**Kick-off: hand-led leader arm**

Our dealers sell a small desktop follower arm to labs, schools and hobbyists, who want to teach it by hand. We need a five-axis leader robot arm with a trigger. The user moves its hand end, a computer reads the joints, and the follower copies them. It carries no payload and need not hold itself up when let go.

We are a small robot-kit workshop and expect 300 kits a year. We can't have dedicated tooling made for our own parts, and one person packs every kit. The buyer assembles and repairs it with small screwdrivers, without glue.

Targets:
- Reach from shoulder to finger opening: 290 to 370 mm.
- Travel: base and wrist roll ±130°; shoulder 40° back and 80° forward of upright; elbow 75° down and 100° up from square to the upper arm; wrist pitch 100° down and 50° up; trigger 45° in all.
- Angles read to 0.2° or finer, and known at switch-on without homing.
- No joint resists the hand with more than 3 N, its weight apart.
- The trigger reopens by itself, with at least 0.8 N at its tip, all day.
- Takes an index finger 16 mm across and a thumb tip 13 × 10 mm.
- Whole arm under 300 g.
- Screwed to a desk; foot within 80 × 80 mm; shoulder axis at most 50 mm up, so that the user can work low.
- With the base rotation blocked, 5 N sideways at the hand end does no damage in any pose.
- Indoors, 10 to 35 °C.

It must fit:
- the follower's software, over USB, using its three-wire half-duplex servo bus at 3.3 or 5 V logic;
- a 5 V, 25 W adapter with a 5.5 × 2.5 mm plug. Users will sometimes plug in the follower's 12 V adapter, which must do no harm.

# The design

The arm is a measuring instrument that a hand pushes about. Only the trigger has to push back. The questions are what goes in each joint, how light the arm can be, and whether a light arm survives a sideways shove.

**What goes in a joint**

I could build each joint from a bearing pair and a potentiometer. That means five housings and their electronics to develop, and the trigger would still need an actuator. A small bus servo brings output bearing, gears, absolute encoder and the follower's bus in one case. Its 12-bit encoder reads 360/4096 = 0.088° and needs no homing.

Mass settles the size. Servos of the next class weigh about 57 g, and six of them make 342 g, over the limit before there is any arm. The XL330 weighs 18 g, so six make 108 g. I take the 77.5:1 version and not the 288:1 one, because a higher reduction multiplies the motor friction that the hand has to overcome.

Could the servos also hold the arm up? Stretched level, the four servos beyond the shoulder sit about 101, 197, 240 and 268 mm out. They alone ask 0.018 × 9.81 × 0.806 = 0.14 N m. Stall is 0.215 N m and I count on a fifth of it, 0.043 N m, as lasting torque. With the links added I estimate 0.26 N m, more than stall. At the elbow the servos beyond it already ask 0.07 N m. So the first five joints run without torque and the hand carries the arm. Springs could balance it, but the brief doesn't ask for that. If the user lets go, the arm sinks.

The trigger servo does work. At the tip, 39 mm from its axis, it gives 0.043/0.039 = 1.1 N lasting and 5.5 N stalled.

**Layout**

Roll servo, wrist and handle take 125 mm: 50 from the pitch axis to the roll horn, then 75 to the finger opening. I make the two long links equal, 102 mm each, so that the hand folds back close to the shoulder. The reach is 329 mm.

The driver board could lie under the base servo. Bosses, board and a second plate to carry the servo would add 2.6 + 1.6 + 3.6 = 7.8 mm and put the shoulder at 51.4 mm, before any part on the board has room. Beside the servo, the board leaves it at 43.6 mm, and the foot measures 55 × 68 mm with its tie lug.

A link could hang on the servo's horn alone. With the arm stretched upright, 5 N sideways puts 5 × 329 = 1,645 N mm on the shoulder. In the servo's 7 mm bush that is a couple of about 235 N; across a fork 29 mm wide it is 57 N. So shoulder, elbow and wrist pitch get forks, with a bought idler opposite the horn. Base, roll and trigger stay on the horn alone. At the base this is a compromise: 0.06 mm of play over 7 mm of bush lets the hand wander about 2.8 mm either way at full stretch.

**Links without tooling**

Seven of our own pieces at 300 a year make 2,100 parts. Moulding is ruled out, and folded sheet would not give a flared finger tube. I print them in PLA. The links lie so that their strands follow the load, because layers part more easily than strands break. The bracket between base and shoulder is the servo maker's own moulded side frame.

The forks share one joint. Cheeks 3 mm thick at the pads meet the horn and idler at 29 mm. A 5.0 mm spigot, 0.7 mm high, snaps into the horn's 5.2 mm hub and holds the link while its screws go in. Around the pads the cheeks stand back another millimetre, which leaves 4 mm beside the servo case for 1.3 mm wires.

The upper arm arches over the shoulder servo, closes to a waist and opens into a V that grips the elbow servo by its tail. The elbow axis lies 20 mm ahead, so its horn is free for the forearm's fork. The waist is light and easy to tie a lead to. It measures about 9.0 × 10.7 mm, a section modulus of 144 mm³ sideways. With the arm upright, 5 N has a lever of 280 mm there and gives about 10 MPa. The crotch of the V is weaker when the forearm stands square and twists it. I estimate that it yields from about 6 N, so I print this piece solid and on its back.

The forearm is two windowed plates with two webs. The wrist fork is separate from the roll plate for a plain reason: the roll servo's case screws sit 15 mm either side of centre, under the fork's cheeks, where no driver reaches. The plate goes on the servo first and the fork is then screwed to it. Centring that case on the fork puts the roll axis 7.5 mm to one side. The follower copies angles, so this does no harm.

In the hand, the index finger goes into a flared tube with an 18.5 mm mouth and the thumb into a 15.5 × 12 mm opening. A large thumb enters only with its tip.

**Power and leads**

Six stalled servos would draw 6 × 1.47 = 8.8 A, more than the 5 A adapter gives and the 3 A plugs bear. In use, five read at 17 mA and one may stall, 1.6 A in all. The board therefore has a 5 A fuse and an electronic breaker that passes 2.8 A and stays off above 5.75 V, so a 12 V adapter never reaches the servos. Its switch is the only stop. A USB bridge talks to the bus, and a jumper selects 3.3 or 5 V logic.

Six stock three-wire leads chain the servos. None runs in a closed channel, so a buyer can change them. The one from base to shoulder starts in a groove under the foot, roofed against the board's pins. Base and roll have no end stops. Their leads need slack for the full turn, and a user who keeps winding will pull on a plug. Stops for both joints aren't in the model yet and must be drawn before release.

**Assembly and service**

The buyer screws the base servo on from below, lays and ties its lead, and adds the board. Bracket, shoulder servo, upper arm, elbow servo, forearm and wrist servo follow in turn. The roll servo, plate and fork are joined on the bench. The handle goes on the roll horn before the trigger servo fills it, since that servo covers the screws. Then come trigger, ties, desk screws and calibration, which sets every zero. Links and servos are screwed together. Changing the base servo or either of its leads means lifting the foot off the desk.

**Check against the brief**

- Reach: met, 329 mm.
- Travel: shoulder met, 45° back and, with the elbow bent up, 95° forward, where the elbow servo's nose is about 5 mm off the desk. Elbow met, 85° down and 115° up. Wrist pitch met, 115° down and 60° up. Trigger met, 57°. Base and roll are laid out for ±150°; the lead slack is to be tested.
- Angle reading: met, 0.088°, absolute.
- Resistance to the hand: to be tested. I expect under 2 N at the base. The roll joint is the one to watch, as the finger opening lies only 21.5 mm off its axis. The trigger could push back with 5.5 N, so its servo's torque must be capped in the settings: 3 N at the tip is 3 × 0.039 = 0.117 N m, friction included.
- Trigger return: 1.1 N at the tip; the lasting torque behind it is to be tested.
- Finger and thumb: the thumb is met, 15.5 × 12 mm. The finger's mouth is 18.5 mm, but its hole is lower than 16 mm beyond the first 11 mm, so a round 16 mm finger would stop there. How far a real, flatter fingertip goes in is to be tested; if that gives too little hold, the handle's bar and hole must be made higher.
- Mass: met, 227 g with leads.
- Foot and shoulder height: met, 55 × 68 mm and 43.6 mm.
- 5 N sideways, base blocked: to be tested. The crotch of the upper arm leaves only about 1 N in hand, and with the arm upright the base servo's bush, which has no fork to help it, takes a couple of 5 × 350/7 = 250 N. In normal use the base turns away first, but not with the arm upright. The bush's load has yet to be compared with what the servo bears; if it is too much, the turret needs a second bearing. If the crotch gives way, its legs must be thicker.
- 10 to 35 °C: met for the links that carry no working motor. PLA softens at 55 to 60 °C, so the arm must not be left in a hot car, and how warm the trigger servo makes its seat in a day's use is to be tested.
- Follower's software, USB, bus, 5 V, 25 W supply and 12 V lockout: to be tested on the first boards.
- No glue, no dedicated tooling: met. Screwdrivers only: met. Four cable ties would have to be cut to length, and cut off to change a tied lead, so the leads are held by plastic-coated wire ties that the fingers twist shut and open. They come ready cut, 75 mm long for the upper arm and 50 mm for forearm and foot. The longest loop, round the waist, takes 55 mm and leaves 10 mm at each end to twist. The twisted ends are bent down along the tie, which at the foot keeps their steel cores off the board. Whether these ties stay tight on a moving arm is to be tested.

design.py (build123d, millimetres) builds the pieces and their assembly, and ends with product, the parts list, where each made piece names the folder of its shop programs. Its other words: bodies: what moves as one, the first standing still; joins: how the copies of a body hold; joints: a tree, each at 0 in the pose drawn; holds_by: the pair that keeps a setting, or hand, or load; flexible: thin and springy; cables: drawn only; order: each copy with the way it comes from, and how far; show: about six seconds of the product at work; stands: false if it is held, hung or bolted down; mounted: what a wall, door or bench holds; in_place: wound, tied or threaded where it sits; yearly: how many are made in a year; spec: the ratings, loads, sizes and flows of such a product; drives: what moves each axis; tools: tool points with their payload. Part 1 of 2:

FILE: design.py
"""Five-axis leader arm with a trigger: printed links on six XL330-M077-T bus servos."""

from math import cos, radians, sin

from build123d import *


YAW = -4
SHOULDER = 42.5  # back from upright
ELBOW = -14.5  # up from square to the upper arm
WRIST = -43.5  # up from in line with the forearm
ROLL = 8.5
TRIGGER = 24  # open from parallel to the handle

# Servo: ROBOTIS XL330 mounting sizes. Its axis is z, horn up; x runs toward its bottom end.
SERVO_L, SERVO_W, SERVO_T, SERVO_R = 34, 20, 23, 2
SERVO_NOSE = 9.5
SERVO_TAIL = SERVO_L - SERVO_NOSE
SERVO_MID = SERVO_TAIL - SERVO_L / 2
SERVO_FACE = SERVO_T / 2
CASE_HOLES_L, CASE_HOLES_W, CASE_HOLE_DEPTH = 30, 16, 8
TAIL_HOLE = SERVO_MID + CASE_HOLES_L / 2
CASE_HOLES = [(SERVO_MID + i * CASE_HOLES_L / 2, k * CASE_HOLES_W / 2) for i in (-1, 1) for k in (-1, 1)]
CASE_SEAMS, SEAM_W, SEAM_DEPTH = (-6.5, 4.5), 0.3, 0.15
LABEL_X, LABEL_L, LABEL_W = 15.5, 7, 14
LAMP_W, LAMP_H, LAMP_T = 6, 2.5, 1
HORN_D, HORN_CIRCLE, HORN_PROUD, HORN_T = 16, 12, 3, 3.8
HORN_FACE = SERVO_FACE + HORN_PROUD
HORN_DEPTH = 3  # the most that a screw may enter horn or idler
HORN_WELL_D, HORN_WELL = 16.6, 1
OUTPUT_D, OUTPUT_L, OUTPUT_PLAY = 8, 7, 0.06  # output shaft in its plain bush
HUB_D, HUB_DEPTH = 5.2, 1.5
CAP_D, CAP_FLANGE_D, CAP_FLANGE_T, CAP_H, CAP_FLOOR = 6.5, 8.4, 0.8, 3.8, 1.5  # the idler's journal
CAP_PILOT_D, CAP_HOLE_D, IDLER_PLAY = 2.1, 2.8, 0.2
IDLER_BORE = 6.6

# Bus connector: JST EH, three pins
PIN_PITCH, PIN_D = 2.5, 0.64
SOCKET_L, SOCKET_W, SOCKET_H, SOCKET_WALL, SOCKET_FLOOR = 10, 3.8, 6, 0.5, 1.5
PLUG_L, MATED_H, PLUG_PLAY, KEY_W = 9.5, 8, 0.1, 1.2
SOCKET_X, SOCKET_DEPTH = 10, 10
SOCKET_Y = (SERVO_W - SOCKET_W) / 2
PLUG_WAY_L, PLUG_WAY_W = SOCKET_L + 1, SOCKET_W + 0.6  # room to draw a plug out
WIRE_D, WIRE_PITCH, WIRE_BEND = 1.3, 1.45, 4.1

# Screws and the holes for them
SCREW_D, CLEAR_D, PILOT_D, BORE_D = 2, 2.4, 1.6, 4.2
PRINTED_PILOT_D = 1.7
SHORT_L, HORN_SCREW_L, CASE_SCREW_L = 5, 6, 8
CAP_SCREW_D, CAP_SCREW_L = 2.6, 6
THIN_SEAT, THICK_SEAT = 1.6, 2.6  # what is left under a case screw's head
HORN_SEAT = SHORT_L - HORN_DEPTH
SEAT_PLAY, LEAD_IN, EDGE_BREAK, CORNER_BREAK = 0.15, 0.5, 0.8, 1.2
POCKET = SERVO_FACE + SEAT_PLAY
CHEEK_T = HORN_SCREW_L - HORN_DEPTH
CHEEK_OUT = HORN_FACE + CHEEK_T
PAD_R, PAD_FOOT_R, RELIEF_R, RELIEF_DEPTH = 8.6, 11, 15, 1  # the cheeks are relieved round horn and idler, where the wires pass under them
CHEEK_IN = HORN_FACE + RELIEF_DEPTH
HUB_PLAY, HUB_SPIGOT_H, HUB_SNAP_H, HUB_LEAD_IN = 0.2, 1.2, 0.7, 0.4  # the spigot that centres a link in its horn's hub
RUNNING_GAP = 0.3
TAB_OUT = HORN_FACE - RUNNING_GAP

# Driver board, from its front corner beside the base servo
BOARD_L, BOARD_W, BOARD_T, BOARD_R = 54, 40, 1.6, 1.5
BOARD_EDGE, BOARD_HOLE_D = 3, 2.2
BOARD_HOLES = [(x, y) for x in (BOARD_EDGE, BOARD_L - BOARD_EDGE) for y in (BOARD_EDGE, BOARD_W - BOARD_EDGE)]
BOARD_X, BOARD_Y, BOARD_Z = -SERVO_NOSE, 11, 6.2
BUS_SOCKET_AT = (14, 36)
SELECTOR_AT, HEADER_PITCH, HEADER_H, JUMPER_H = (17, 2.8), 2.54, 2.5, 6

# Base
BASE_T, BASE_RIM, BASE_R = 3.6, 1, 1.5
BASE_FRONT, BASE_NEAR = -SERVO_NOSE - BASE_RIM, -SERVO_W / 2 - BASE_RIM
BASE_FAR = BOARD_Y + BOARD_W
BASE_BACK = BOARD_X + BOARD_L
DESK_HOLES = [(1, 14.5), (30, 1.5)]  # close beside and behind the base servo
DESK_HOLE_D, DESK_SINK_D, DESK_ACCESS_D = 3.8, 7.4, 8  # for 3.5 countersunk wood screws, DIN 7997
DESK_ACCESS_AT = (DESK_HOLES[0][0] - BOARD_X, DESK_HOLES[0][1] - BOARD_Y)
GROOVE_W, GROOVE_DEPTH, TIE_LUG_L, BOSS_D = 7, 2.4, 6, 5
NOTCH_IN, NOTCH_OUT = SERVO_W / 2 - PLUG_WAY_W, 13

# Turret bracket: the servo maker's moulded side frame, whose ears lie on the case
FLOOR_T = 4
SHOULDER_Z = FLOOR_T + SERVO_W / 2
EAR_R, EAR_OUT, EAR_FOOT, EAR_SEAT = 3, 14.1, 6, 1.2

# Upper arm: z along it, x toward its back
UPPER_L, ELBOW_AHEAD = 100, 20
FORK_R, ARCH_START, ARCH_TOP = 8.2, 15, 36.5
ARCH_OUT = CHEEK_IN + CHEEK_T
HIP_Y, HIP_Z, WAIST_Y, WAIST_Z, WAIST_R = 10, 35, 4.2, 46.5, 5
VEE_Z, VEE_R, HEAD_Z, WALL_Z = 50, 1.5, 85, 88
UPPER_BACK, WAIST_FRONT, HEAD_FRONT = FORK_R, -2.5, -4.5
HEAD_TOP = UPPER_L + SERVO_W / 2 + 1

# Forearm: -x along it
FORE_L, FORE_H, FORE_END, FORE_R, FORE_OUT = 102, 22, 83, 8.5, 15
FORE_TAPER_X, FORE_END_ARC = 20, 160
ELBOW_WEB, WRIST_WEB = (17.5, 24.5), (69, 74.5)
WINDOW_X, WINDOW_L, WINDOW_H, WINDOW_R = 48, 40, 10, 4
WEB_HOLE_W, WEB_HOLE_H, WEB_HOLE_R = 18, 13, 3

# Wrist: -x along it
WRIST_R, WRIST_H, WRIST_WEB_X, WRIST_WEB_T = 9.5, 22, 16, 3
PLATE_T, PLATE_HALF = 5, 18
PLATE_X = WRIST_WEB_X + WRIST_WEB_T
WRIST_L = PLATE_X + PLATE_T + SERVO_T + HORN_PROUD
SPIGOT_D, SPIGOT_H, SPIGOT_PLAY = 5, 2, 0.4
JOIN_L, JOIN_W, JOIN_SEAT = 16, 6, 2

# Handle: -x along it, from the roll horn's face
SEAT_W, BAR_SEAT = SERVO_W + 4 * SEAT_PLAY, 1.1
TRIGGER_X = FLOOR_T + SEAT_W / 2
HANDLE_HALF, BAR_BOTTOM, BAR_TOP, BAR_L = 14.3, 16, 29, 26
HANDLE_L, MOUTH_Z, MOUTH_D, MOUTH_BORE, HANDLE_WALL = 75, 21.5, 24.5, 18.5, 2.5
BAR_Z = (BAR_TOP + BAR_BOTTOM) / 2
FLARE = [(0, 0), (0.5, 0.33), (1, 1)]
BACK_PLATE_DROP, GUSSET_R = 10, 9
FINGER_W, FINGER_Y, FINGER_R = 13, 7.5, 2

# Trigger: -x along it
LUG_R, LUG_T, LUG_HOLE_D = 9.5, 4.6, 5
LUG_OUT = HORN_FACE + LUG_T
TUBE_START, TUBE_END, TUBE_W, TUBE_H, THUMB_W, THUMB_H = 13.5, 39, 24.6, 18, 15.5, 12
HEEL = [(-18.5, -TUBE_H / 2), (-11, -16), (-2, -16), (-1.5, -11.5), (2, -9)]
STOP_H, COLLAR_H, COLLAR_PLAY = 4, 1, 0.3

# Plastic-coated wire ties, twisted shut by hand
TIE_W, TIE_T, TWIST_L = 2.5, 0.9, 6
TIE_ROOM = WIRE_D + 0.4
WAIST_TIE_Z, LEG_TIE_Z, FORE_TIE_X = 42.5, 79, 33
BASE_TIE_Y, BASE_TIE_Z = BASE_FAR + TIE_LUG_L / 2, GROOVE_DEPTH - WIRE_D - 0.1

LOW = (Align.CENTER, Align.CENTER, Align.MIN)
HIGH = (Align.CENTER, Align.CENTER, Align.MAX)


def side(y):
    """The plane at y with x and z as its axes, facing away from the middle."""
    return Plane(origin=(0, y, 0), x_dir=(1, 0, 0), z_dir=(0, 1 if y > 0 else -1, 0))


def between(at, a, b):
    """The value at a place on the straight line from a to b, each (place, value)."""
    return a[1] + (b[1] - a[1]) * (at - a[0]) / (b[0] - a[0])


def hub_spigot(high):
    """Stands on z = 0 and centres a link in the hub of its horn."""
    with BuildPart(mode=Mode.PRIVATE) as spigot:
        Cylinder((HUB_D - HUB_PLAY) / 2, high, align=LOW)
        chamfer(spigot.edges().sort_by(Axis.Z)[-1], HUB_LEAD_IN)
    return spigot.part


def cheek_rims(part):
    """The inner edges of a fork's round ends, which slide over horn and idler."""
    return part.edges().filter_by(GeomType.CIRCLE).filter_by(lambda e: abs(abs(e.arc_center.Y) - HORN_FACE) < 0.01 and e.radius > HORN_D / 2)


def cheek_relief():
    """The ring that is taken out of a fork; it leaves a pad on each cheek for horn and idler."""
    with BuildPart(mode=Mode.PRIVATE) as ring:
        with BuildSketch():
            Polygon((PAD_R, -HORN_FACE), (PAD_FOOT_R, -CHEEK_IN), (RELIEF_R, -CHEEK_IN), (RELIEF_R, CHEEK_IN), (PAD_FOOT_R, CHEEK_IN), (PAD_R, HORN_FACE), align=None)
        revolve(axis=Axis.Y)
    return ring.part


def cheek_spigot(horn):
    """On the side of the horn, 1 or -1: the cheeks spring apart until it drops into the hub."""
    return Pos(0, horn * HORN_FACE) * Rot(horn * 90, 0, 0) * hub_spigot(HUB_SNAP_H)


def make_base():
    rear = SERVO_TAIL + BASE_RIM
    with BuildPart() as base:
        # Behind the servo the edge runs out at 45 degrees, and the far edge has a lug for the second lead's tie
        with BuildSketch() as plan:
            Polygon((BASE_FRONT, BASE_NEAR), (rear, BASE_NEAR), (BASE_BACK, BASE_NEAR + BASE_BACK - rear), (BASE_BACK, BASE_FAR), (BASE_FRONT, BASE_FAR), align=None)
            with Locations((SOCKET_X, BASE_FAR)):
                Rectangle(PLUG_WAY_L, 2 * TIE_LUG_L)
            fillet(plan.vertices(), BASE_R)
        extrude(amount=BASE_T)
        # Ways out for the plugs and leads under both sockets of the base servo
        with BuildSketch():
            with Locations(*[(SOCKET_X, s * (NOTCH_IN + NOTCH_OUT) / 2) for s in (-1, 1)]):
                RectangleRounded(PLUG_WAY_L, NOTCH_OUT - NOTCH_IN, BASE_R)
        extrude(amount=BASE_T, mode=Mode.SUBTRACT)
        # The second lead lies in a groove of the underside, roofed over against the board's pins; its tie lies in a cross groove
        with Locations((SOCKET_X, SOCKET_Y)):
            Box(GROOVE_W, BASE_FAR + TIE_LUG_L, GROOVE_DEPTH, align=(Align.CENTER, Align.MIN, Align.MIN), mode=Mode.SUBTRACT)
        with Locations((SOCKET_X, BASE_TIE_Y)):
            Box(PLUG_WAY_L, TIE_W + 2 * SEAT_PLAY, BASE_TIE_Z, align=LOW, mode=Mode.SUBTRACT)
        with Locations(*[(BOARD_X + x, BOARD_Y + y) for x, y in BOARD_HOLES]):
            Cylinder(BOSS_D / 2, BOARD_Z, align=LOW)
            Hole(PRINTED_PILOT_D / 2)
        # Both desk screws are reached from above with the turret turned aside
        with Locations(*[(x, y, BASE_T) for x, y in DESK_HOLES]):
            CounterSinkHole(DESK_HOLE_D / 2, DESK_SINK_D / 2, BASE_T, counter_sink_angle=90)
        # The servo's screws are sunk so that the plate lies flat on the desk
        with Locations(*[Pos(x, y) * Rot(180, 0, 0) for x, y in CASE_HOLES]):
            CounterBoreHole(CLEAR_D / 2, BORE_D / 2, BASE_T - THIN_SEAT, BASE_T)
    return base.part


def make_turret_bracket():
    ear_z = SHOULDER_Z - CASE_HOLES_W / 2
    ears = (SERVO_MID - CASE_HOLES_L / 2, TAIL_HOLE)
    with BuildPart() as bracket:
        with BuildSketch(Plane.XZ) as profile:
            with Locations((SERVO_MID, FLOOR_T / 2)):
                Rectangle(CASE_HOLES_L + 2 * EAR_R, FLOOR_T)
            for x, inward in zip(ears, (1, -1)):
                with Locations((x, ear_z)):
                    Circle(EAR_R)
                with BuildLine():
                    Polyline((x + inward * EAR_FOOT, FLOOR_T), (x - inward * EAR_R, FLOOR_T), (x - inward * EAR_R, ear_z),
                             (x + inward * EAR_R * cos(radians(45)), ear_z + EAR_R * sin(radians(45))), close=True)
                make_face()
            chamfer(profile.vertices().group_by(Axis.Y)[0], CORNER_BREAK)
            # The front ears stand clear of the shoulder's horn and idler
            with Locations((0, SHOULDER_Z)):
                Circle(HORN_D / 2 + RUNNING_GAP, mode=Mode.SUBTRACT)
        extrude(amount=EAR_OUT, both=True)
        # Seat of the shoulder servo, with a lead-in
        with BuildSketch(Plane.YZ):
            top = ear_z + EAR_R
            Polygon((SERVO_FACE, FLOOR_T), (SERVO_FACE, top - LEAD_IN), (SERVO_FACE + LEAD_IN, top), (-SERVO_FACE - LEAD_IN, top),
                    (-SERVO_FACE, top - LEAD_IN), (-SERVO_FACE, FLOOR_T), align=None)
        extrude(amount=SERVO_L, both=True, mode=Mode.SUBTRACT)
        add(hub_spigot(HUB_SPIGOT_H), rotation=(180, 0, 0))
        with Locations((0, 0, FLOOR_T)):
            with PolarLocations(HORN_CIRCLE / 2, 4):
                CounterBoreHole(CLEAR_D / 2, BORE_D / 2, FLOOR_T - HORN_SEAT, FLOOR_T)
        with Locations(*[Pos(x, 0, ear_z) * side(s * EAR_OUT).location for x in ears for s in (-1, 1)]):
            CounterBoreHole(CLEAR_D / 2, BORE_D / 2, EAR_OUT - SERVO_FACE - EAR_SEAT, EAR_OUT - SERVO_FACE)
    return bracket.part


def make_upper_arm():
    pocket_floor = SERVO_TAIL - ELBOW_AHEAD
    with BuildPart() as arm:
        # Seen from the front: a pointed arch, a waist and an open V
        with BuildSketch(Plane.YZ) as front:
            with BuildLine():
                Polyline((0, ARCH_TOP), (0, HEAD_TOP), (TAB_OUT, HEAD_TOP), (TAB_OUT, HEAD_Z), (WAIST_Y, WAIST_Z), (HIP_Y, HIP_Z))
                TangentArc((ARCH_OUT, ARCH_START), (HIP_Y, HIP_Z), tangent=(0, 1))
                Polyline((ARCH_OUT, ARCH_START), (CHEEK_OUT, FORK_R), (CHEEK_OUT, -FORK_R), (HORN_FACE, -FORK_R), (HORN_FACE, PAD_FOOT_R),
                         (CHEEK_IN, PAD_FOOT_R), (CHEEK_IN, ARCH_START))
                TangentArc((CHEEK_IN, ARCH_START), (0, ARCH_TOP), tangent=(0, 1))
            make_face()
            fillet(front.vertices().sort_by_distance((WAIST_Y, WAIST_Z))[0], WAIST_R)
            mirror(about=Plane.YZ)
            Polygon((0, VEE_Z), (POCKET, WALL_Z), (-POCKET, WALL_Z), align=None, mode=Mode.SUBTRACT)
            fillet([front.vertices().sort_by_distance((0, z))[0] for z in (VEE_Z, ARCH_TOP)], VEE_R)
        extrude(amount=2 * FORK_R, both=True)
        # Seen from the side: a flat back, round cheeks and a front that sinks in at the waist
        with BuildSketch(Plane.XZ):
            with BuildLine():
                CenterArc((0, 0), FORK_R, 180, 180)
                Polyline((UPPER_BACK, 0), (UPPER_BACK, HEAD_TOP), (HEAD_FRONT, HEAD_TOP), (HEAD_FRONT, HEAD_Z))
                Spline((HEAD_FRONT, HEAD_Z), (WAIST_FRONT, WAIST_Z), (-FORK_R, 0), tangents=((0, -1), (0, -1)))
            make_face()
        extrude(amount=2 * CHEEK_OUT, both=True, mode=Mode.INTERSECT)
        chamfer(cheek_rims(arm), LEAD_IN)
        add(cheek_relief(), mode=Mode.SUBTRACT)
        add(cheek_spigot(-1))
        # Seat of the elbow servo
        with BuildSketch(Plane.XY.offset(WALL_Z)):
            Polygon((pocket_floor, -POCKET), (pocket_floor, POCKET), (HEAD_FRONT + LEAD_IN, POCKET), (HEAD_FRONT - LEAD_IN, POCKET + 2 * LEAD_IN),
                    (HEAD_FRONT - LEAD_IN, -POCKET - 2 * LEAD_IN), (HEAD_FRONT + LEAD_IN, -POCKET), align=None)
        extrude(amount=HEAD_TOP - WALL_Z, mode=Mode.SUBTRACT)
        with Locations(*[Pos(TAIL_HOLE - ELBOW_AHEAD, 0, UPPER_L + k * CASE_HOLES_W / 2) * side(s * TAB_OUT).location for k in (-1, 1) for s in (-1, 1)]):
            CounterBoreHole(CLEAR_D / 2, BORE_D / 2, TAB_OUT - POCKET - THIN_SEAT, CHEEK_T)
        with Locations(side(CHEEK_OUT), side(-CHEEK_OUT)):
            with PolarLocations(HORN_CIRCLE / 2, 4):
                Hole(CLEAR_D / 2, CHEEK_T + 1)
    return arm.part


def make_forearm():
    with BuildPart() as arm:
        # Seen from above: two plates that close in toward the wrist, and two webs
        with BuildSketch():
            Polygon((2 * FORE_R, HORN_FACE), (2 * FORE_R, CHEEK_OUT), (-ELBOW_WEB[1], CHEEK_OUT), (-WRIST_WEB[0], FORE_OUT),
                    (-FORE_END + EDGE_BREAK, FORE_OUT), (-FORE_END, FORE_OUT - EDGE_BREAK), (-FORE_END, POCKET + LEAD_IN), (-FORE_END + LEAD_IN, POCKET),
                    (-WRIST_WEB[1], POCKET), (-WRIST_WEB[1], 0), (-ELBOW_WEB[0], 0), (-ELBOW_WEB[0], CHEEK_IN), (-PAD_FOOT_R, CHEEK_IN), (-PAD_FOOT_R, HORN_FACE), align=None)
            mirror(about=Plane.XZ)
            with BuildSketch(mode=Mode.SUBTRACT) as opening:
                Polygon((-ELBOW_WEB[1], -HORN_FACE), (-ELBOW_WEB[1], HORN_FACE), (-WRIST_WEB[0], POCKET), (-WRIST_WEB[0], -POCKET), align=None)
                fillet(opening.vertices(), 2)
        extrude(amount=FORE_H / 2, both=True)
        # Seen from the side: a round end at the elbow that widens to the plate, with one long window
        with BuildSketch(Plane.XZ):
            with BuildLine():
                end = CenterArc((0, 0), FORE_R, -FORE_END_ARC / 2, FORE_END_ARC)
                Polyline(end @ 1, (-FORE_TAPER_X, FORE_H / 2), (-FORE_END, FORE_H / 2), (-FORE_END, -FORE_H / 2), (-FORE_TAPER_X, -FORE_H / 2), end @ 0)
            make_face()
            with Locations((-WINDOW_X, 0)):
                RectangleRounded(WINDOW_L, WINDOW_H, WINDOW_R, mode=Mode.SUBTRACT)
        extrude(amount=2 * CHEEK_OUT, both=True, mode=Mode.INTERSECT)
        chamfer(cheek_rims(arm), LEAD_IN)
        add(cheek_relief(), mode=Mode.SUBTRACT)
        add(cheek_spigot(1))
        with BuildSketch(Plane.YZ):
            RectangleRounded(WEB_HOLE_W, WEB_HOLE_H, WEB_HOLE_R)
        extrude(amount=-FORE_END, mode=Mode.SUBTRACT)
        with Locations(*[Pos(TAIL_HOLE - FORE_L, 0, k * CASE_HOLES_W / 2) * side(s * FORE_OUT).location for k in (-1, 1) for s in (-1, 1)]):
            CounterBoreHole(CLEAR_D / 2, BORE_D / 2, FORE_OUT - POCKET - THIN_SEAT, FORE_OUT - POCKET + 1)
        with Locations(side(CHEEK_OUT), side(-CHEEK_OUT)):
            with PolarLocations(HORN_CIRCLE / 2, 4):
                Hole(CLEAR_D / 2, CHEEK_T + 1)
    return arm.part


def make_wrist_fork():
    with BuildPart() as fork:
        with BuildSketch(Plane.XZ):
            Circle(WRIST_R)
            Rectangle(WRIST_WEB_X, 2 * WRIST_R, align=(Align.MAX, Align.CENTER))
        extrude(amount=CHEEK_OUT, both=True)
        Box(2 * WRIST_WEB_X, 2 * HORN_FACE, WRIST_H, mode=Mode.SUBTRACT)
        with Locations((-WRIST_WEB_X, 0)):
            Box(WRIST_WEB_X - PAD_FOOT_R, 2 * CHEEK_IN, WRIST_H, align=(Align.MIN, Align.CENTER, Align.CENTER), mode=Mode.SUBTRACT)
        add(cheek_relief(), mode=Mode.SUBTRACT)
        add(cheek_spigot(1))
        with BuildSketch(Plane.XZ) as web:
            with Locations((-WRIST_WEB_X - WRIST_WEB_T / 2, 0)):
                Rectangle(WRIST_WEB_T, WRIST_H)
            chamfer(web.vertices().group_by(Axis.X)[-1], CORNER_BREAK)
        extrude(amount=CHEEK_OUT, both=True)
        chamfer(fork.faces().sort_by(Axis.X)[0].edges().filter_by(Axis.Z), LEAD_IN)
        with Locations(side(CHEEK_OUT), side(-CHEEK_OUT)):
            with PolarLocations(HORN_CIRCLE / 2, 4):
                CounterBoreHole(CLEAR_D / 2, BORE_D / 2, CHEEK_T - HORN_SEAT, CHEEK_T + 1)
        # Pilot and screws of the roll plate
        with Locations(Plane.YZ.offset(-WRIST_WEB_X)):
            Hole((SPIGOT_D + SPIGOT_PLAY) / 2, WRIST_WEB_T + 1)
            with GridLocations(JOIN_L, JOIN_W, 2, 2):
                CounterBoreHole(CLEAR_D / 2, BORE_D / 2, WRIST_WEB_T - JOIN_SEAT, WRIST_WEB_T + 1)
    return fork.part


def make_roll_plate():
    """Lies on the back of the roll servo, with x along the case."""
    with BuildPart() as plate:
        with BuildSketch():
            Rectangle(2 * PLATE_HALF, WRIST_H)
            # Ways out for the plugs and leads of both sockets
            with Locations(*[(SOCKET_X - SERVO_MID, s * WRIST_H / 2) for s in (-1, 1)]):
                RectangleRounded(PLUG_WAY_L, WRIST_H - SERVO_W + 2 * PLUG_WAY_W, 1, mode=Mode.SUBTRACT)
        extrude(amount=PLATE_T)
        with Locations((0, 0, PLATE_T)):
            Cylinder(SPIGOT_D / 2, SPIGOT_H, align=LOW)
            with GridLocations(CASE_HOLES_L, CASE_HOLES_W, 2, 2):
                CounterBoreHole(CLEAR_D / 2, BORE_D / 2, PLATE_T - THICK_SEAT, PLATE_T)
            with GridLocations(JOIN_L, JOIN_W, 2, 2):
                Hole(PRINTED_PILOT_D / 2)
        chamfer(plate.edges().sort_by(Axis.Z)[-1], LEAD_IN)
    return plate.part


def handle_section(run, swell):
    """The handle's outline at a share of the way from bar to mouth; swell: how far its sides have rounded, 0 to 1."""
    bar = Vector(HANDLE_HALF, BAR_TOP - BAR_Z)
    rim = bar.normalized() * MOUTH_D / 2
    y, z, _ = bar + (rim - bar) * run
    crown_y, crown_z = y + swell * (MOUTH_D / 2 - rim.X), z + swell * (MOUTH_D / 2 - rim.Y)
    centre = (-BAR_L - run * (HANDLE_L - BAR_L), 0, BAR_Z + run * (MOUTH_Z - BAR_Z))
    with BuildSketch(Plane(centre, x_dir=(0, 1, 0), z_dir=(1, 0, 0))) as section:
        with BuildLine():
            for s in (1, -1):
                for a, crown, b in (((s * y, -s * z), (s * crown_y, 0), (s * y, s * z)), ((s * y, s * z), (0, s * crown_z), (-s * y, s * z))):
                    if swell:
                        ThreePointArc(a, crown, b)
                    else:
                        Line(a, b)
        make_face()
    return section.sketch


def make_handle():
    with BuildPart() as handle:
        # Back plate, gusset and the bar that holds the trigger servo
        with BuildSketch(Plane.XZ) as profile:
            Polygon((0, -BACK_PLATE_DROP), (0, BAR_TOP), (-BAR_L, BAR_TOP), (-BAR_L, BAR_BOTTOM), (-FLOOR_T, BAR_BOTTOM), (-FLOOR_T, -BACK_PLATE_DROP), align=None)
            fillet(profile.vertices().sort_by_distance((-FLOOR_T, BAR_BOTTOM))[0], GUSSET_R)
        extrude(amount=HANDLE_HALF, both=True)
        # On the far side a notch through plate and gusset lays the trigger servo's plug open to a finger
        with BuildSketch(Plane.YZ):
            with Locations((FINGER_Y, BAR_BOTTOM)):
                RectangleRounded(HANDLE_HALF, FINGER_W, FINGER_R, align=(Align.MIN, Align.MAX))
        extrude(amount=-FLOOR_T - GUSSET_R, mode=Mode.SUBTRACT)
        add(hub_spigot(HUB_SPIGOT_H), rotation=(0, 90, 0))
        # The bar flares into the round mouth, each corner running out on the rim
        loft([handle_section(run, swell) for run, swell in FLARE])
        with BuildSketch(Plane.YZ.offset(-HANDLE_L)):
            with Locations((0, MOUTH_Z)):
                Circle(MOUTH_BORE / 2)
        with BuildSketch(Plane.YZ.offset(-BAR_L - HANDLE_WALL)):  # end of the finger hole
            with Locations((0, BAR_Z)):
                Ellipse(MOUTH_BORE / 2, BAR_TOP - BAR_Z - HANDLE_WALL)
        loft(ruled=True, mode=Mode.SUBTRACT)
        chamfer(handle.faces().sort_by(Axis.X)[0].inner_wires()[0].edges(), LEAD_IN)
        # Seat of the trigger servo
        with Locations((-FLOOR_T, 0, SERVO_TAIL + 2 * SEAT_PLAY)):
            Box(SEAT_W, 2 * POCKET, 2 * SERVO_L, align=(Align.MAX, Align.CENTER, Align.MAX), mode=Mode.SUBTRACT)
        with Locations(*[Pos(-TRIGGER_X + k * CASE_HOLES_W / 2, 0, TAIL_HOLE) * side(s * HANDLE_HALF).location for k in (-1, 1) for s in (-1, 1)]):
            CounterBoreHole(CLEAR_D / 2, BORE_D / 2, HANDLE_HALF - POCKET - BAR_SEAT, CHEEK_T)
        with Locations(Plane(origin=(-FLOOR_T, 0, 0), x_dir=(0, 1, 0), z_dir=(-1, 0, 0))):
            with PolarLocations(HORN_CIRCLE / 2, 4, 45):
                CounterBoreHole(CLEAR_D / 2, BORE_D / 2, FLOOR_T - HORN_SEAT, FLOOR_T + 1)
    return handle.part


def make_trigger():
    face = Plane.XZ.offset(LUG_OUT)
    with BuildPart() as trigger:
        with BuildSketch(face):
            Circle(LUG_R)
            Polygon((0, TUBE_H / 2), (-TUBE_END, TUBE_H / 2), (-TUBE_END, -TUBE_H / 2), *HEEL, align=None)
        extrude(amount=-LUG_T)
        with Locations((-(TUBE_START + TUBE_END) / 2, TUBE_W / 2 - LUG_OUT)):
            Box(TUBE_END - TUBE_START, TUBE_W, TUBE_H)
        # The heel reaches in under the servo and meets the handle's back plate
        with BuildSketch(face):
            Polygon(HEEL[1], HEEL[2], (HEEL[2][0], -TUBE_START), (HEEL[1][0], -TUBE_START), align=None)
        extrude(amount=-LUG_T - STOP_H)
        chamfer(trigger.faces().sort_by(Axis.Y)[0].edges().filter_by(lambda e: e.center().X > -TUBE_END + 1), EDGE_BREAK)
        # A collar centres the lug on the rim of the horn
        with BuildSketch(Plane.XZ.offset(HORN_FACE)):
            Circle(LUG_R)
            Circle((HORN_D + COLLAR_PLAY) / 2, mode=Mode.SUBTRACT)
        extrude(amount=-COLLAR_H)
        chamfer(trigger.edges(Select.LAST).filter_by(GeomType.CIRCLE).group_by(Axis.Y)[-1].sort_by(SortBy.RADIUS)[0], HUB_LEAD_IN)
        with BuildSketch(Plane.YZ.offset(-TUBE_START)):
            with Locations((TUBE_W / 2 - LUG_OUT + LEAD_IN, 0)):
                RectangleRounded(THUMB_W, THUMB_H, 1)
        extrude(amount=TUBE_START - TUBE_END, mode=Mode.SUBTRACT)
        chamfer(trigger.faces().sort_by(Axis.X)[0].inner_wires()[0].edges(), LEAD_IN)
        with Locations(side(-LUG_OUT)):
            Hole(LUG_HOLE_D / 2, LUG_T + 1)
            with PolarLocations(HORN_CIRCLE / 2, 4):
                CounterBoreHole(CLEAR_D / 2, BORE_D / 2, LUG_T - CHEEK_T, LUG_T + 1)
    return trigger.part


def make_driver_board():
    with BuildPart() as board:
        with BuildSketch():
            RectangleRounded(BOARD_L, BOARD_W, BOARD_R, align=(Align.MIN, Align.MIN))
            with Locations(*BOARD_HOLES):
                Circle(BOARD_HOLE_D / 2, mode=Mode.SUBTRACT)
            # Notch over the desk screw beside the servo
            with Locations((DESK_ACCESS_AT[0], 0)):
                SlotCenterToCenter(2 * DESK_ACCESS_AT[1], DESK_ACCESS_D, rotation=90, mode=Mode.SUBTRACT)
        extrude(amount=BOARD_T)
    return board.part


def make_servo_case():
    with BuildPart() as case:
        with BuildSketch():
            with Locations((SERVO_MID, 0)):
                RectangleRounded(SERVO_L, SERVO_W, SERVO_R)
        extrude(amount=SERVO_FACE, both=True)
        chamfer(case.edges().filter_by(Plane.XY), SEAM_W)
        # Seams between the front, middle and back shells
        with BuildSketch(*[Plane.XY.offset(z) for z in CASE_SEAMS]):
            with Locations((SERVO_MID, 0)):
                Rectangle(SERVO_L + 1, SERVO_W + 1)
                RectangleRounded(SERVO_L - 2 * SEAM_DEPTH, SERVO_W - 2 * SEAM_DEPTH, SERVO_R - SEAM_DEPTH, mode=Mode.SUBTRACT)
        extrude(amount=SEAM_W, mode=Mode.SUBTRACT)
        with Locations((0, 0, SERVO_FACE), (0, 0, -SERVO_FACE)):
            Hole(HORN_WELL_D / 2, HORN_WELL)
            with Locations(*CASE_HOLES):
                Hole(PILOT_D / 2, CASE_HOLE_DEPTH)
        with Locations((0, 0, SERVO_FACE)):
            Hole(OUTPUT_D / 2, OUTPUT_L + HORN_WELL + LEAD_IN)
            with Locations((LABEL_X, 0)):
                Box(LABEL_L, LABEL_W, 2 * SEAM_DEPTH, mode=Mode.SUBTRACT)
        with Locations((0, 0, -SERVO_FACE)):
            Hole(CAP_PILOT_D / 2, HORN_WELL + CAP_SCREW_L)
            with Locations((SOCKET_X, SOCKET_Y), (SOCKET_X, -SOCKET_Y)):
                Box(SOCKET_L, SOCKET_W, SOCKET_DEPTH, align=LOW, mode=Mode.SUBTRACT)
            with Locations((-SERVO_NOSE + LAMP_T / 2, 0, SEAM_W)):
                Box(LAMP_T, LAMP_W, LAMP_H, align=LOW, mode=Mode.SUBTRACT)
    return case.part


def make_servo_horn():
    with BuildPart() as horn:
        with Locations((0, 0, HORN_FACE)):
            Cylinder(HORN_D / 2, HORN_T, align=HIGH)
            chamfer(horn.edges().sort_by(Axis.Z)[-1], SEAM_W)
            Cylinder((OUTPUT_D - OUTPUT_PLAY) / 2, HORN_PROUD + HORN_WELL + OUTPUT_L, align=HIGH)
            Hole(HUB_D / 2, HUB_DEPTH)
            with PolarLocations(HORN_CIRCLE / 2, 4):
                Hole(PILOT_D / 2)
    return horn.part


def make_servo_lamp():
    with BuildPart() as lamp:
        with Locations((-SERVO_NOSE + LAMP_T / 2, 0, SEAM_W - SERVO_FACE)):
            Box(LAMP_T, LAMP_W, LAMP_H, align=LOW)
    return lamp.part


def make_socket():
    """JST B3B-EH-A, standing on z = 0."""
    with BuildPart() as socket:
        Box(SOCKET_L, SOCKET_W, SOCKET_H, align=LOW)
        with Locations((0, 0, SOCKET_FLOOR)):
            Box(SOCKET_L - 2 * SOCKET_WALL, SOCKET_W - 2 * SOCKET_WALL, SOCKET_H, align=LOW, mode=Mode.SUBTRACT)
            with Locations((0, (SOCKET_W - SOCKET_WALL) / 2)):
                Box(KEY_W + 2 * PLUG_PLAY, SOCKET_WALL, SOCKET_H, align=LOW, mode=Mode.SUBTRACT)
            with GridLocations(PIN_PITCH, 1, 3, 1):
                Cylinder(PIN_D / 2, SOCKET_H - SOCKET_FLOOR - 1, align=LOW)
    return socket.part


def make_plug():
    """JST EHR-3, in its socket's coordinates."""
    with BuildPart() as plug:
        with Locations((0, 0, SOCKET_H)):
            Box(PLUG_L, SOCKET_W, MATED_H - SOCKET_H, align=LOW)
            Box(SOCKET_L - 2 * SOCKET_WALL - PLUG_PLAY, SOCKET_W - 2 * SOCKET_WALL - PLUG_PLAY, SOCKET_H - SOCKET_FLOOR, align=HIGH)
            with Locations((0, SOCKET_W / 4)):
                Box(KEY_W, SOCKET_W / 2, SOCKET_H - SOCKET_FLOOR, align=HIGH)
        with Locations((0, 0, SOCKET_FLOOR)):
            with GridLocations(PIN_PITCH, 1, 3, 1):
                Hole(PIN_D / 2, SOCKET_H - SOCKET_FLOOR)
    return plug.part


def make_selector():
    # Three-pin header from its first pin, as one piece with its jumper on the 5 V side
    with BuildPart() as selector:
        with Locations((HEADER_PITCH, 0)):
            Box(3 * HEADER_PITCH, HEADER_PITCH, HEADER_H, align=LOW)
        with Locations((HEADER_PITCH / 2, 0, HEADER_H)):
            Box(2 * HEADER_PITCH, HEADER_PITCH, JUMPER_H, align=LOW)
        with Locations((2 * HEADER_PITCH, 0, HEADER_H)):
            Box(PIN_D, PIN_D, JUMPER_H, align=LOW)
    return selector.part


def make_idler():
    """In the servo's coordinates, opposite the horn."""
    with BuildPart() as idler:
        with Locations(Pos(0, 0, -HORN_FACE) * Rot(180, 0, 0)):
            Cylinder(HORN_D / 2, HORN_T, align=HIGH)
            chamfer(idler.edges().sort_by(Axis.Z)[0], SEAM_W)
            CounterBoreHole(IDLER_BORE / 2, CAP_FLANGE_D / 2 + PLUG_PLAY, CAP_FLANGE_T + 2 * IDLER_PLAY, HORN_T)
            with PolarLocations(HORN_CIRCLE / 2, 4):
                Hole(PILOT_D / 2)
    return idler.part


def make_idler_cap():
    with BuildPart() as cap:
        with Locations(Pos(0, 0, HORN_WELL - SERVO_FACE - CAP_H) * Rot(180, 0, 0)):
            Cylinder(CAP_D / 2, CAP_H, align=HIGH)
            Cylinder(CAP_FLANGE_D / 2, CAP_FLANGE_T, align=HIGH)
            CounterBoreHole(CAP_HOLE_D / 2, HUB_D / 2, CAP_H - CAP_FLOOR, CAP_H)
    return cap.part


def make_screw(d, length):
    """Pan-head tapping screw with a cross recess."""
    head, high, point = 0.95 * d, 0.83 * d, 0.8 * d
    with BuildPart() as screw:
        with BuildSketch(Plane.XZ):
            with BuildLine():
                Polyline((0.65 * d, high), (0, high), (0, -length), (0.1 * d, -length), (d / 2, point - length), (d / 2, 0), (head, 0), (head, high / 2))
                TangentArc((head, high / 2), (0.65 * d, high), tangent=(0, 1))
            make_face()
        revolve(axis=Axis.Z)
        with BuildSketch(Plane.XY.offset(high)):
            Rectangle(d, d / 4)
            Rectangle(d / 4, d)
        extrude(amount=-high / 2, mode=Mode.SUBTRACT)
    return screw.part


def make_tie(span_x, span_y):
    """A wire tie drawn tight round a section; from the +x, +y corner its twisted ends lie bent down on the +x side."""
    wide, high = span_x[1] - span_x[0], span_y[1] - span_y[0]
    twist_x, twist_y = (wide + TIE_T + TIE_W) / 2, high / 2 + TIE_T - TWIST_L
    with BuildPart() as tie:
        with BuildSketch():
            RectangleRounded(wide + 2 * TIE_T, high + 2 * TIE_T, TIE_T)
            Rectangle(wide, high, mode=Mode.SUBTRACT)
        extrude(amount=TIE_W / 2, both=True)
        with BuildSketch():
            # Two turns, drawn as four swellings
            Polygon((twist_x, twist_y), *[(twist_x + (TIE_T, TIE_W / 2)[k % 2], twist_y + TWIST_L * k / 8) for k in range(9)], (twist_x, twist_y + TWIST_L), align=None)
        revolve(axis=Axis((twist_x, 0, 0), (0, 1, 0)))
    return tie.part


# Where each link stands
BASE = Location()
TURRET = Pos(0, 0, BASE_T + SERVO_T + HORN_PROUD) * Rot(0, 0, YAW)
UPPER = TURRET * Pos(0, 0, SHOULDER_Z) * Rot(0, SHOULDER, 0)
FORE = UPPER * Pos(-ELBOW_AHEAD, 0, UPPER_L) * Rot(0, ELBOW, 0)
FORK = FORE * Pos(-FORE_L, 0, 0) * Rot(0, WRIST, 0)
HAND = FORK * Pos(-WRIST_L, -SERVO_MID, 0) * Rot(ROLL, 0, 0)
LEVER = HAND * Pos(-TRIGGER_X, 0, 0) * Rot(0, -TRIGGER, 0)
BOARD = Pos(BOARD_X, BOARD_Y, BOARD_Z)
ROLL_PLATE = FORK * Plane(origin=(-PLATE_X - PLATE_T, 0, 0), x_dir=(0, 1, 0), z_dir=(1, 0, 0)).location

# Servos, from base to trigger, and their horns
HORN_NEAR, HORN_FAR, OVER = Rot(90, 0, 0), Rot(-90, 0, 0), Rot(180, 0, 0)
ALONG_HAND = Plane(origin=(0, 0, 0), x_dir=(0, 1, 0), z_dir=(-1, 0, 0)).location
SERVOS = [
    Pos(0, 0, BASE_T + SERVO_FACE),
    TURRET * Pos(0, 0, SHOULDER_Z) * HORN_NEAR,
    UPPER * Pos(-ELBOW_AHEAD, 0, UPPER_L) * HORN_FAR,
    FORE * Pos(-FORE_L, 0, 0) * HORN_FAR,
    FORK * Pos(HORN_FACE - WRIST_L, -SERVO_MID, 0) * ALONG_HAND,
    HAND * Pos(-TRIGGER_X, 0, 0) * HORN_NEAR * Rot(0, 0, 90),
]
HORNS = [TURRET * Pos(0, 0, -HORN_FACE), UPPER * HORN_NEAR, FORE * HORN_FAR, FORK * HORN_FAR, HAND * Pos(HORN_FACE, 0, 0) * ALONG_HAND * Rot(0, 0, 45), LEVER * HORN_NEAR]
FORKED = (1, 2, 3)
SOCKETS = [servo * Pos(SOCKET_X, s * SOCKET_Y, SOCKET_DEPTH - SERVO_FACE) * OVER * Rot(0, 0, 90 + 90 * s) for servo in SERVOS for s in (-1, 1)]
BUS_SOCKET = BOARD * Pos(*BUS_SOCKET_AT, BOARD_T)
PLUGS = [BUS_SOCKET, *SOCKETS[:-1]]


def on_horn(k, seat, back=False):
    """Four screws on the horn of servo k, or on its idler."""
    face = HORNS[k] * (OVER if back else Location()) * Pos(0, 0, HORN_FACE + seat)
    return [face * Rot(0, 0, 90 * i) * Pos(HORN_CIRCLE / 2, 0) for i in range(4)]


def on_case(k, seat, holes, faces):
    """Screws in the corner holes of servo k; faces: 1 for its front, -1 for its back."""
    return [SERVOS[k] * Pos(x, y, s * (SERVO_FACE + seat)) * (OVER if s < 0 else Location()) for s in faces for x, y in holes]

TAIL_HOLES, SIDE_HOLES = CASE_HOLES[2:], CASE_HOLES[::2]
CASE_SCREWS = [
    *on_case(0, THIN_SEAT, CASE_HOLES, [-1]),
    *on_case(1, EAR_SEAT, SIDE_HOLES, [1, -1]),
    *on_case(2, SEAT_PLAY + THIN_SEAT, TAIL_HOLES, [1, -1]),
    *on_case(3, SEAT_PLAY + THIN_SEAT, TAIL_HOLES, [1, -1]),
    *on_case(4, THICK_SEAT, CASE_HOLES, [-1]),
    *on_case(5, SEAT_PLAY + BAR_SEAT, TAIL_HOLES, [1, -1]),
]
HORN_SCREWS = [*on_horn(1, CHEEK_T), *on_horn(1, CHEEK_T, True), *on_horn(2, CHEEK_T), *on_horn(2, CHEEK_T, True), *on_horn(5, CHEEK_T)]
SHORT_SCREWS = [*on_horn(0, HORN_SEAT), *on_horn(3, HORN_SEAT), *on_horn(3, HORN_SEAT, True), *on_horn(4, HORN_SEAT)]
PLATE_SCREWS = [ROLL_PLATE * Pos(i * JOIN_L / 2, k * JOIN_W / 2, PLATE_T + JOIN_SEAT) for i in (-1, 1) for k in (-1, 1)]

# Each tie goes round a section of its link and the lead that lies on it
WAIST_TIE_X = (WAIST_FRONT - SEAT_PLAY, UPPER_BACK + TIE_ROOM)
WAIST_TIE_Y = between(WAIST_TIE_Z - TIE_W / 2, (HIP_Z, HIP_Y), (WAIST_Z, WAIST_Y))
LEG_TIE_X = (HEAD_FRONT, UPPER_BACK + TIE_ROOM)
LEG_TIE_Y = (between(LEG_TIE_Z - TIE_W / 2, (VEE_Z, 0), (WALL_Z, POCKET)) - EDGE_BREAK, between(LEG_TIE_Z + TIE_W / 2, (WAIST_Z, WAIST_Y), (HEAD_Z, TAB_OUT)))
FORE_TIE_Y = (between(FORE_TIE_X + TIE_W / 2, (ELBOW_WEB[1], HORN_FACE), (WRIST_WEB[0], POCKET)),
              between(FORE_TIE_X - TIE_W / 2, (ELBOW_WEB[1], CHEEK_OUT), (WRIST_WEB[0], FORE_OUT)) + TIE_ROOM)
FORE_TIE_Z = (WINDOW_H / 2, FORE_H / 2 + TIE_ROOM)
WAIST_TIE = UPPER * Pos(sum(WAIST_TIE_X) / 2, 0, WAIST_TIE_Z) * OVER
LEG_TIE = UPPER * Pos(sum(LEG_TIE_X) / 2, -sum(LEG_TIE_Y) / 2, LEG_TIE_Z) * Rot(0, 0, 90) * OVER
FORE_TIE = FORE * Pos(-FORE_TIE_X, -sum(FORE_TIE_Y) / 2, sum(FORE_TIE_Z) / 2) * Rot(0, -90, 0)
BASE_TIE = Pos(SOCKET_X, BASE_TIE_Y, (BASE_TIE_Z + BASE_T) / 2) * Plane.ZX.location

if __name__ == "__main__":
    case, horn, lamp, socket, plug = make_servo_case(), make_servo_horn(), make_servo_lamp(), make_socket(), make_plug()
    idler, cap, cap_screw = make_idler(), make_idler_cap(), make_screw(CAP_SCREW_D, CAP_SCREW_L)
    short_screw, horn_screw, case_screw = (make_screw(SCREW_D, length) for length in (SHORT_L, HORN_SCREW_L, CASE_SCREW_L))
    assembly = Compound(children=[
        BASE * make_base(),  # Base-1
        BOARD * make_driver_board(),  # Driver board-1
        TURRET * make_turret_bracket(),  # Turret bracket-1
        UPPER * make_upper_arm(),  # Upper arm-1
        FORE * make_forearm(),  # Forearm-1
        FORK * make_wrist_fork(),  # Wrist fork-1
        ROLL_PLATE * make_roll_plate(),  # Roll plate-1
        HAND * make_handle(),  # Handle-1
        LEVER * make_trigger(),  # Trigger-1
        *[place * case for place in SERVOS],  # Servo case
        *[place * horn for place in HORNS],  # Servo horn
        *[place * lamp for place in SERVOS],  # Servo status window
        *[place * socket for place in SOCKETS],  # Servo socket
        BUS_SOCKET * socket,  # Bus socket-1
        BOARD * Pos(*SELECTOR_AT, BOARD_T) * make_selector(),  # Logic selector-1
        *[place * plug for place in PLUGS],  # Lead plug
        *[HORNS[k] * idler for k in FORKED],  # Idler
        *[SERVOS[k] * cap for k in FORKED],  # Idler cap
        *[SERVOS[k] * Pos(0, 0, HORN_WELL - SERVO_FACE - CAP_FLOOR) * OVER * cap_screw for k in FORKED],  # Cap screw
        *[place * case_screw for place in CASE_SCREWS],  # Case screw
        *[place * horn_screw for place in HORN_SCREWS],  # Horn screw
        *[place * short_screw for place in SHORT_SCREWS],  # Short screw
        *[place * horn_screw for place in PLATE_SCREWS],  # Plate screw
        *[BOARD * Pos(x, y, BOARD_T) * horn_screw for x, y in BOARD_HOLES],  # Board screw
        WAIST_TIE * make_tie(WAIST_TIE_X, (-WAIST_TIE_Y, WAIST_TIE_Y)),  # Waist tie-1
        LEG_TIE * make_tie(LEG_TIE_Y, LEG_TIE_X),  # Leg tie-1
        FORE_TIE * make_tie(FORE_TIE_Z, FORE_TIE_Y),  # Forearm tie-1
        BASE_TIE * make_tie((BASE_TIE_Z, BASE_T), (0, PLUG_WAY_L)),  # Base tie-1
    ])

PRINTED = ["Base", "Upper arm", "Forearm", "Wrist fork", "Roll plate", "Handle", "Trigger"]
SERVO = "ROBOTIS DYNAMIXEL XL330-M077-T bus servo, 5 V 1.47 A, 77.5:1 gears, 12-bit absolute magnetic encoder"
IDLER = "ROBOTIS FPX330-H101 idler set"
STALL_NM, FREE_RPM = 0.215, 383  # at 5 V; the lasting torque is taken as a fifth of stall
X, Y, Z = Vector(1, 0, 0), Vector(0, 1, 0), Vector(0, 0, 1)
BODIES = ["base", "turret", "upper arm", "forearm", "wrist", "hand", "trigger"]
AXES = [  # name, frame, axis, pose, and the ends of its travel
    ("base", TURRET, Z, YAW, -150, 150),
    ("shoulder", UPPER, Y, SHOULDER, -145, 45),
    ("elbow", FORE, Y, ELBOW, -85, 115),
    ("wrist pitch", FORK, Y, WRIST, -115, 60),
    ("wrist roll", HAND, X, ROLL, -150, 150),
    ("trigger", LEVER, -Y, TRIGGER, -7, 50),
]


def way(frame, direction):
    return list((frame * Pos(direction)).position - frame.position)


def copies(piece, *sets):
    """Screws go in sets of four."""
    return [f"{piece}-{4 * k + n}" for k in sets for n in (1, 2, 3, 4)]


def servo_sockets(k):
    return [f"Servo socket-{2 * k + n}" for n in (1, 2)]


def servo_plugs(k):
    return [f"Lead plug-{n}" for n in (2 * k + 2, 2 * k + 3) if n <= len(PLUGS)]


def servo_case(k):
    """The case of servo k with its sockets, plugs and screws."""
    return [f"Servo case-{k + 1}", f"Servo status window-{k + 1}", *servo_sockets(k), *servo_plugs(k), *copies("Case screw", k)]


def idler_cap(k):
    return [f"Idler cap-{k}", f"Cap screw-{k}"]


def put(names, frame, direction, travel):
    return {"put": names, "from": way(frame, direction), "travel": travel}


def both_sides(piece, k, frame, front):
    screws = copies(piece, k)
    return [put(screws[:2], frame, front, 10), put(screws[2:], frame, -front, 10)]


def servo_steps(k):
    """Servo k is made ready on the bench: plugs in, and the idler on where a fork will straddle it."""
    unit = [f"Servo case-{k + 1}", f"Servo horn-{k + 1}", f"Servo status window-{k + 1}", *servo_sockets(k)]
    steps = [{"put": unit}, put(servo_plugs(k), SERVOS[k], -Z, 12)]
    if k in FORKED:
        steps += [put([name], SERVOS[k], -Z, 10) for name in (f"Idler-{k}", *idler_cap(k))]
    return [{"group": f"servo {k + 1}", "steps": steps}]


FRAMES = dict(zip(BODIES, (BASE, TURRET, UPPER, FORE, FORK, HAND, LEVER)))
# Each bus lead: its first plug, its way as (link, point on that link, twist of the three wires), its last plug
LEADS = [
    # Board to the base servo, in a tall loop behind the arm
    (0, [("base", (1, 48, 23), 0), ("base", (-8, 53, 36), 0), ("base", (-14, 55, 58), 20), ("base", (1, 49, 70), -10),
         ("base", (23, 40, 67), 20), ("base", (49, 30, 65), -5), ("base", (54, 22, 42), 5), ("base", (38, 2, 20), 5),
         ("base", (30, -11, 13), 5), ("base", (21, -18.5, 10), 0), ("base", (14, -19, 6), -10)], 1),
    # Base servo to the shoulder: a slack loop for the base's turn
    (2, [("base", (10, 22, 1.5), 0), ("base", (10, 48, 1.7), 0), ("base", (10, 57, 1.7), 0), ("base", (5.9, 64.7, 1.8), 45),
         ("base", (1.2, 65.1, 7.2), -25), ("base", (-5.3, 52, 20), 0), ("base", (0, 37.4, 41.6), -35), ("base", (9.6, 33.8, 49.9), 25),
         ("base", (9, 51.8, 61.4), -15), ("turret", (26.5, 50.4, 17.8), -15), ("turret", (15.4, 26.6, 6.3), -40), ("turret", (11.3, 17.3, 5.3), 40)], 3),
    # Shoulder to elbow: through the arch and up the back of the upper arm
    (4, [("turret", (0.2, 3.4, 30.4), -5), ("turret", (5.9, -7.1, 27.1), -10), ("turret", (20, -4, 24.9), -25), ("turret", (28.6, 5.1, 27.4), 0),
         ("upper arm", (10, 4.3, 36.7), -5), ("upper arm", (9.1, -2.5, 42.5), -30), ("upper arm", (10, -7.5, 60), -10), ("upper arm", (9.1, -10.3, 79), 10),
         ("upper arm", (9, -14.6, 87.3), -45), ("upper arm", (1.9, -17.9, 89.8), -10), ("upper arm", (-4.4, -16.6, 90.5), 25)], 6),
    # Elbow to wrist pitch: out past the servo's tail and round the outside of the cheek, then along the top of the forearm's near plate
    (5, [("upper arm", (-5, -14.8, 98.8), 65), ("upper arm", (-3.8, -19.7, 95.5), 20), ("upper arm", (-7.4, -25.2, 96), 20), ("forearm", (-10.1, -21.2, 10.5), -20),
         ("forearm", (-33, -17.9, 10.5), 15), ("forearm", (-55, -17.5, 11), 20), ("forearm", (-76.7, -18.9, 9.2), 15), ("forearm", (-86.8, -16.7, 9.2), 35)], 7),
    # Wrist pitch to wrist roll: back under the fork's cheek, clear of its sweep, then hanging in a loop
    (8, [("forearm", (-85.8, -14.3, -4.7), -60), ("forearm", (-83.3, -15.7, -4.4), 5), ("forearm", (-74.5, -19, -7.3), 25), ("forearm", (-72.6, -21.2, -12.3), 15),
         ("forearm", (-74.7, -21.3, -22.5), -20), ("wrist", (-19.4, -1, -11.7), 25)], 10),
    # Wrist roll to trigger, arching over the handle, with slack for the roll's whole turn
    (9, [("wrist", (-23.9, 3.8, 20.2), 45), ("wrist", (-31.8, 5.7, 32), 40), ("hand", (10, 32.7, 36.3), 40), ("hand", (4.5, 51.4, 20), 35),
         ("hand", (-7.3, 27.2, 4), -45)], 11),
]
# How far the wires bend at once as they leave a plug, and which way: 0 toward the socket's open side, 90 toward the servo's bottom end
PLUG_BENDS = {1: (90, 0), 2: (90, 0), 4: (85, -50), 5: (50, 145), 6: (25, 85), 7: (25, 45), 8: (60, 120), 9: (90, 0), 10: (45, -30)}


def plug_exit(n, sense):
    """Where the wires stand as they leave plug n: body, point, the way along them and the way across."""
    bend, heading = PLUG_BENDS.get(n, (0, 0))
    stations = []
    for angle in sorted({0, bend / 2, bend}):
        frame = PLUGS[n] * Rot(0, 0, -heading if n % 2 else heading) * Pos(0, WIRE_BEND, MATED_H) * Rot(-angle, 0, 0) * Pos(0, -WIRE_BEND, 0)
        stations.append((BODIES[max(n - 1, 0) // 2], frame.position, Vector(way(frame, Z)) * sense, Vector(way(PLUGS[n], X)) * PIN_PITCH))
    return stations[::sense]


def wires(first, route, last):
    """Ground, supply and data of one lead, side by side from pin to pin."""
    start, end = plug_exit(first, 1), plug_exit(last, -1)
    points = [start[-1][1], *[(FRAMES[body] * Pos(at)).position for body, at, _ in route], end[0][1]]
    middle, across = [], start[-1][3]
    for (body, _, twist), before, at, after in zip(route, points, points[1:], points[2:]):
        along = ((at - before).normalized() + (after - at).normalized()).normalized()
        across = (across - along * across.dot(along)).normalized().rotate(Axis((0, 0, 0), along), twist)
        middle.append((body, at, along, across * WIRE_PITCH))
    return [
        {"d": WIRE_D, "finish": "black plastic", "through": [[body, list(at + across * k), list(along)] for body, at, along, across in start + middle + end]}
        for k in (-1, 0, 1)
    ]


product = {
    "name": "Leader robot arm, five axes and a trigger",
    "yearly": 300,
    "pieces": {
        **{name: {"folder": name.lower().replace(" ", "_"), "material": "PLA", "finish": "black plastic"} for name in PRINTED},
        "Driver board": {"folder": "driver_board", "material": "FR4", "finish": "#1560c0 plastic"},
        "Servo case": {"bought": SERVO, "material": "PC", "finish": "#2e2e30 plastic", "grams": 16.6},
        "Servo horn": {"bought": SERVO, "material": "acetal (POM)", "finish": "black plastic", "grams": 1.1},
        "Servo status window": {"bought": SERVO, "material": "PC", "finish": "white plastic", "grams": 0.02},
        "Servo socket": {"bought": SERVO, "material": "PA6", "finish": "white plastic", "grams": 0.14},
        "Bus socket": {"bought": "JST B3B-EH-A header, 3 pins, 3 A", "material": "PA6", "finish": "white plastic", "grams": 0.2},
        "Logic selector": {"bought": "pin header 1 x 3, 2.54 pitch, with jumper", "material": "PA6", "finish": "black plastic", "grams": 0.2},
        "Lead plug": {"bought": "JST EHR-3 plug, 3 A, crimped on a ROBOTIS X3P lead of 21 AWG", "material": "PA6", "finish": "white plastic", "grams": 0.2},
        "Turret bracket": {"bought": "ROBOTIS FPX330-S101 side frame", "material": "PC", "finish": "#2e2e30 plastic", "grams": 4.8},
        "Idler": {"bought": IDLER, "material": "acetal (POM)", "finish": "black plastic", "grams": 0.8},
        "Idler cap": {"bought": IDLER, "material": "PC", "finish": "black plastic", "grams": 0.1},
        "Cap screw": {"bought": f"TAPPING {CAP_SCREW_D}x{CAP_SCREW_L}", "finish": "blackened steel"},
        "Case screw": {"bought": f"TAPPING {SCREW_D}x{CASE_SCREW_L}", "finish": "blackened steel"},
        "Horn screw": {"bought": f"TAPPING {SCREW_D}x{HORN_SCREW_L}", "finish": "blackened steel"},
        "Short screw": {"bought": f"TAPPING {SCREW_D}x{SHORT_L}", "finish": "blackened steel"},
        "Plate screw": {"bought": f"TAPPING {SCREW_D}x{HORN_SCREW_L}", "finish": "blackened steel"},
        "Board screw": {"bought": f"TAPPING {SCREW_D}x{HORN_SCREW_L}", "finish": "zinc steel"},
        **{name: {"bought": f"PVC-coated steel wire tie {TIE_W} x {TIE_T}, ready cut to {length}", "material": "PVC", "finish": "black plastic", "grams": grams, "flexible": True}
           for name, length, grams in (("Base tie", 50, 0.2), ("Waist tie", 75, 0.3), ("Leg tie", 75, 0.3), ("Forearm tie", 50, 0.2))},
    },
    "bodies": {
        "base": ["Base-1", "Driver board-1", "Bus socket-1", "Logic selector-1", "Lead plug-1", *copies("Board screw", 0), *servo_case(0), "Base tie-1"],
        "turret": ["Turret bracket-1", "Servo horn-1", *copies("Short screw", 0), *servo_case(1), *idler_cap(1)],
        "upper arm": ["Upper arm-1", "Servo horn-2", "Idler-1", *copies("Horn screw", 0, 1), *servo_case(2), *idler_cap(2), "Waist tie-1", "Leg tie-1"],
        "forearm": ["Forearm-1", "Servo horn-3", "Idler-2", *copies("Horn screw", 2, 3), *servo_case(3), *idler_cap(3), "Forearm tie-1"],
        "wrist": ["Wrist fork-1", "Roll plate-1", "Servo horn-4", "Idler-3", *copies("Short screw", 1, 2), *copies("Plate screw", 0), *servo_case(4)],
        "hand": ["Handle-1", "Servo horn-5", *copies("Short screw", 3), *servo_case(5)],
        "trigger": ["Trigger-1", "Servo horn-6", *copies("Horn screw", 4)],
    },
    "joins": [
        ["Bus socket-1", "Driver board-1", "solder"], ["Logic selector-1", "Driver board-1", "solder"],
        # The plugs hold by the friction of their contacts and pull out by hand
        ["Lead plug-1", "Bus socket-1", "press"],
        *[[f"Lead plug-{n + 1}", f"Servo socket-{n}", "press"] for n in range(1, len(PLUGS))],
        # Each fork's spigot snaps into the hub of its horn, and holds the link there for its screws
        ["Upper arm-1", "Servo horn-2", "snap"], ["Forearm-1", "Servo horn-3", "snap"], ["Wrist fork-1", "Servo horn-4", "snap"],
        ["Base tie-1", "Base-1", "tie"], ["Waist tie-1", "Upper arm-1", "tie"], ["Leg tie-1", "Upper arm-1", "tie"], ["Forearm tie-1", "Forearm-1", "tie"],
    ],
    "joints": [
        {"name": name, "type": "hinge", "on": BODIES[k], "moves": BODIES[k + 1], "at": list(frame.position), "axis": way(frame, axis),
         "range": [low - pose, high - pose], **({} if name == "trigger" else {"holds_by": "hand"})}
        for k, (name, frame, axis, pose, low, high) in enumerate(AXES)
    ],
    # All six servos keep their motors and gears, and can be given torque. In use only the trigger's is: the other five read the angles
    # while the operator's hand carries the arm, which the shoulder's could not hold out level. Base and roll end where their leads' slack does.
    "drives": [
        {"joint": axis[0], "by": [f"Servo case-{n}", f"Servo horn-{n}"], "rated": STALL_NM / 5, "peak": STALL_NM, "speed": FREE_RPM * 6}
        for n, axis in enumerate(AXES, 1)
    ],
    "tools": [{"on": "Handle-1", "at": list((HAND * Pos(-HANDLE_L, 0, MOUTH_Z)).position), "payload_kg": 0}],  # an input device: it carries nothing
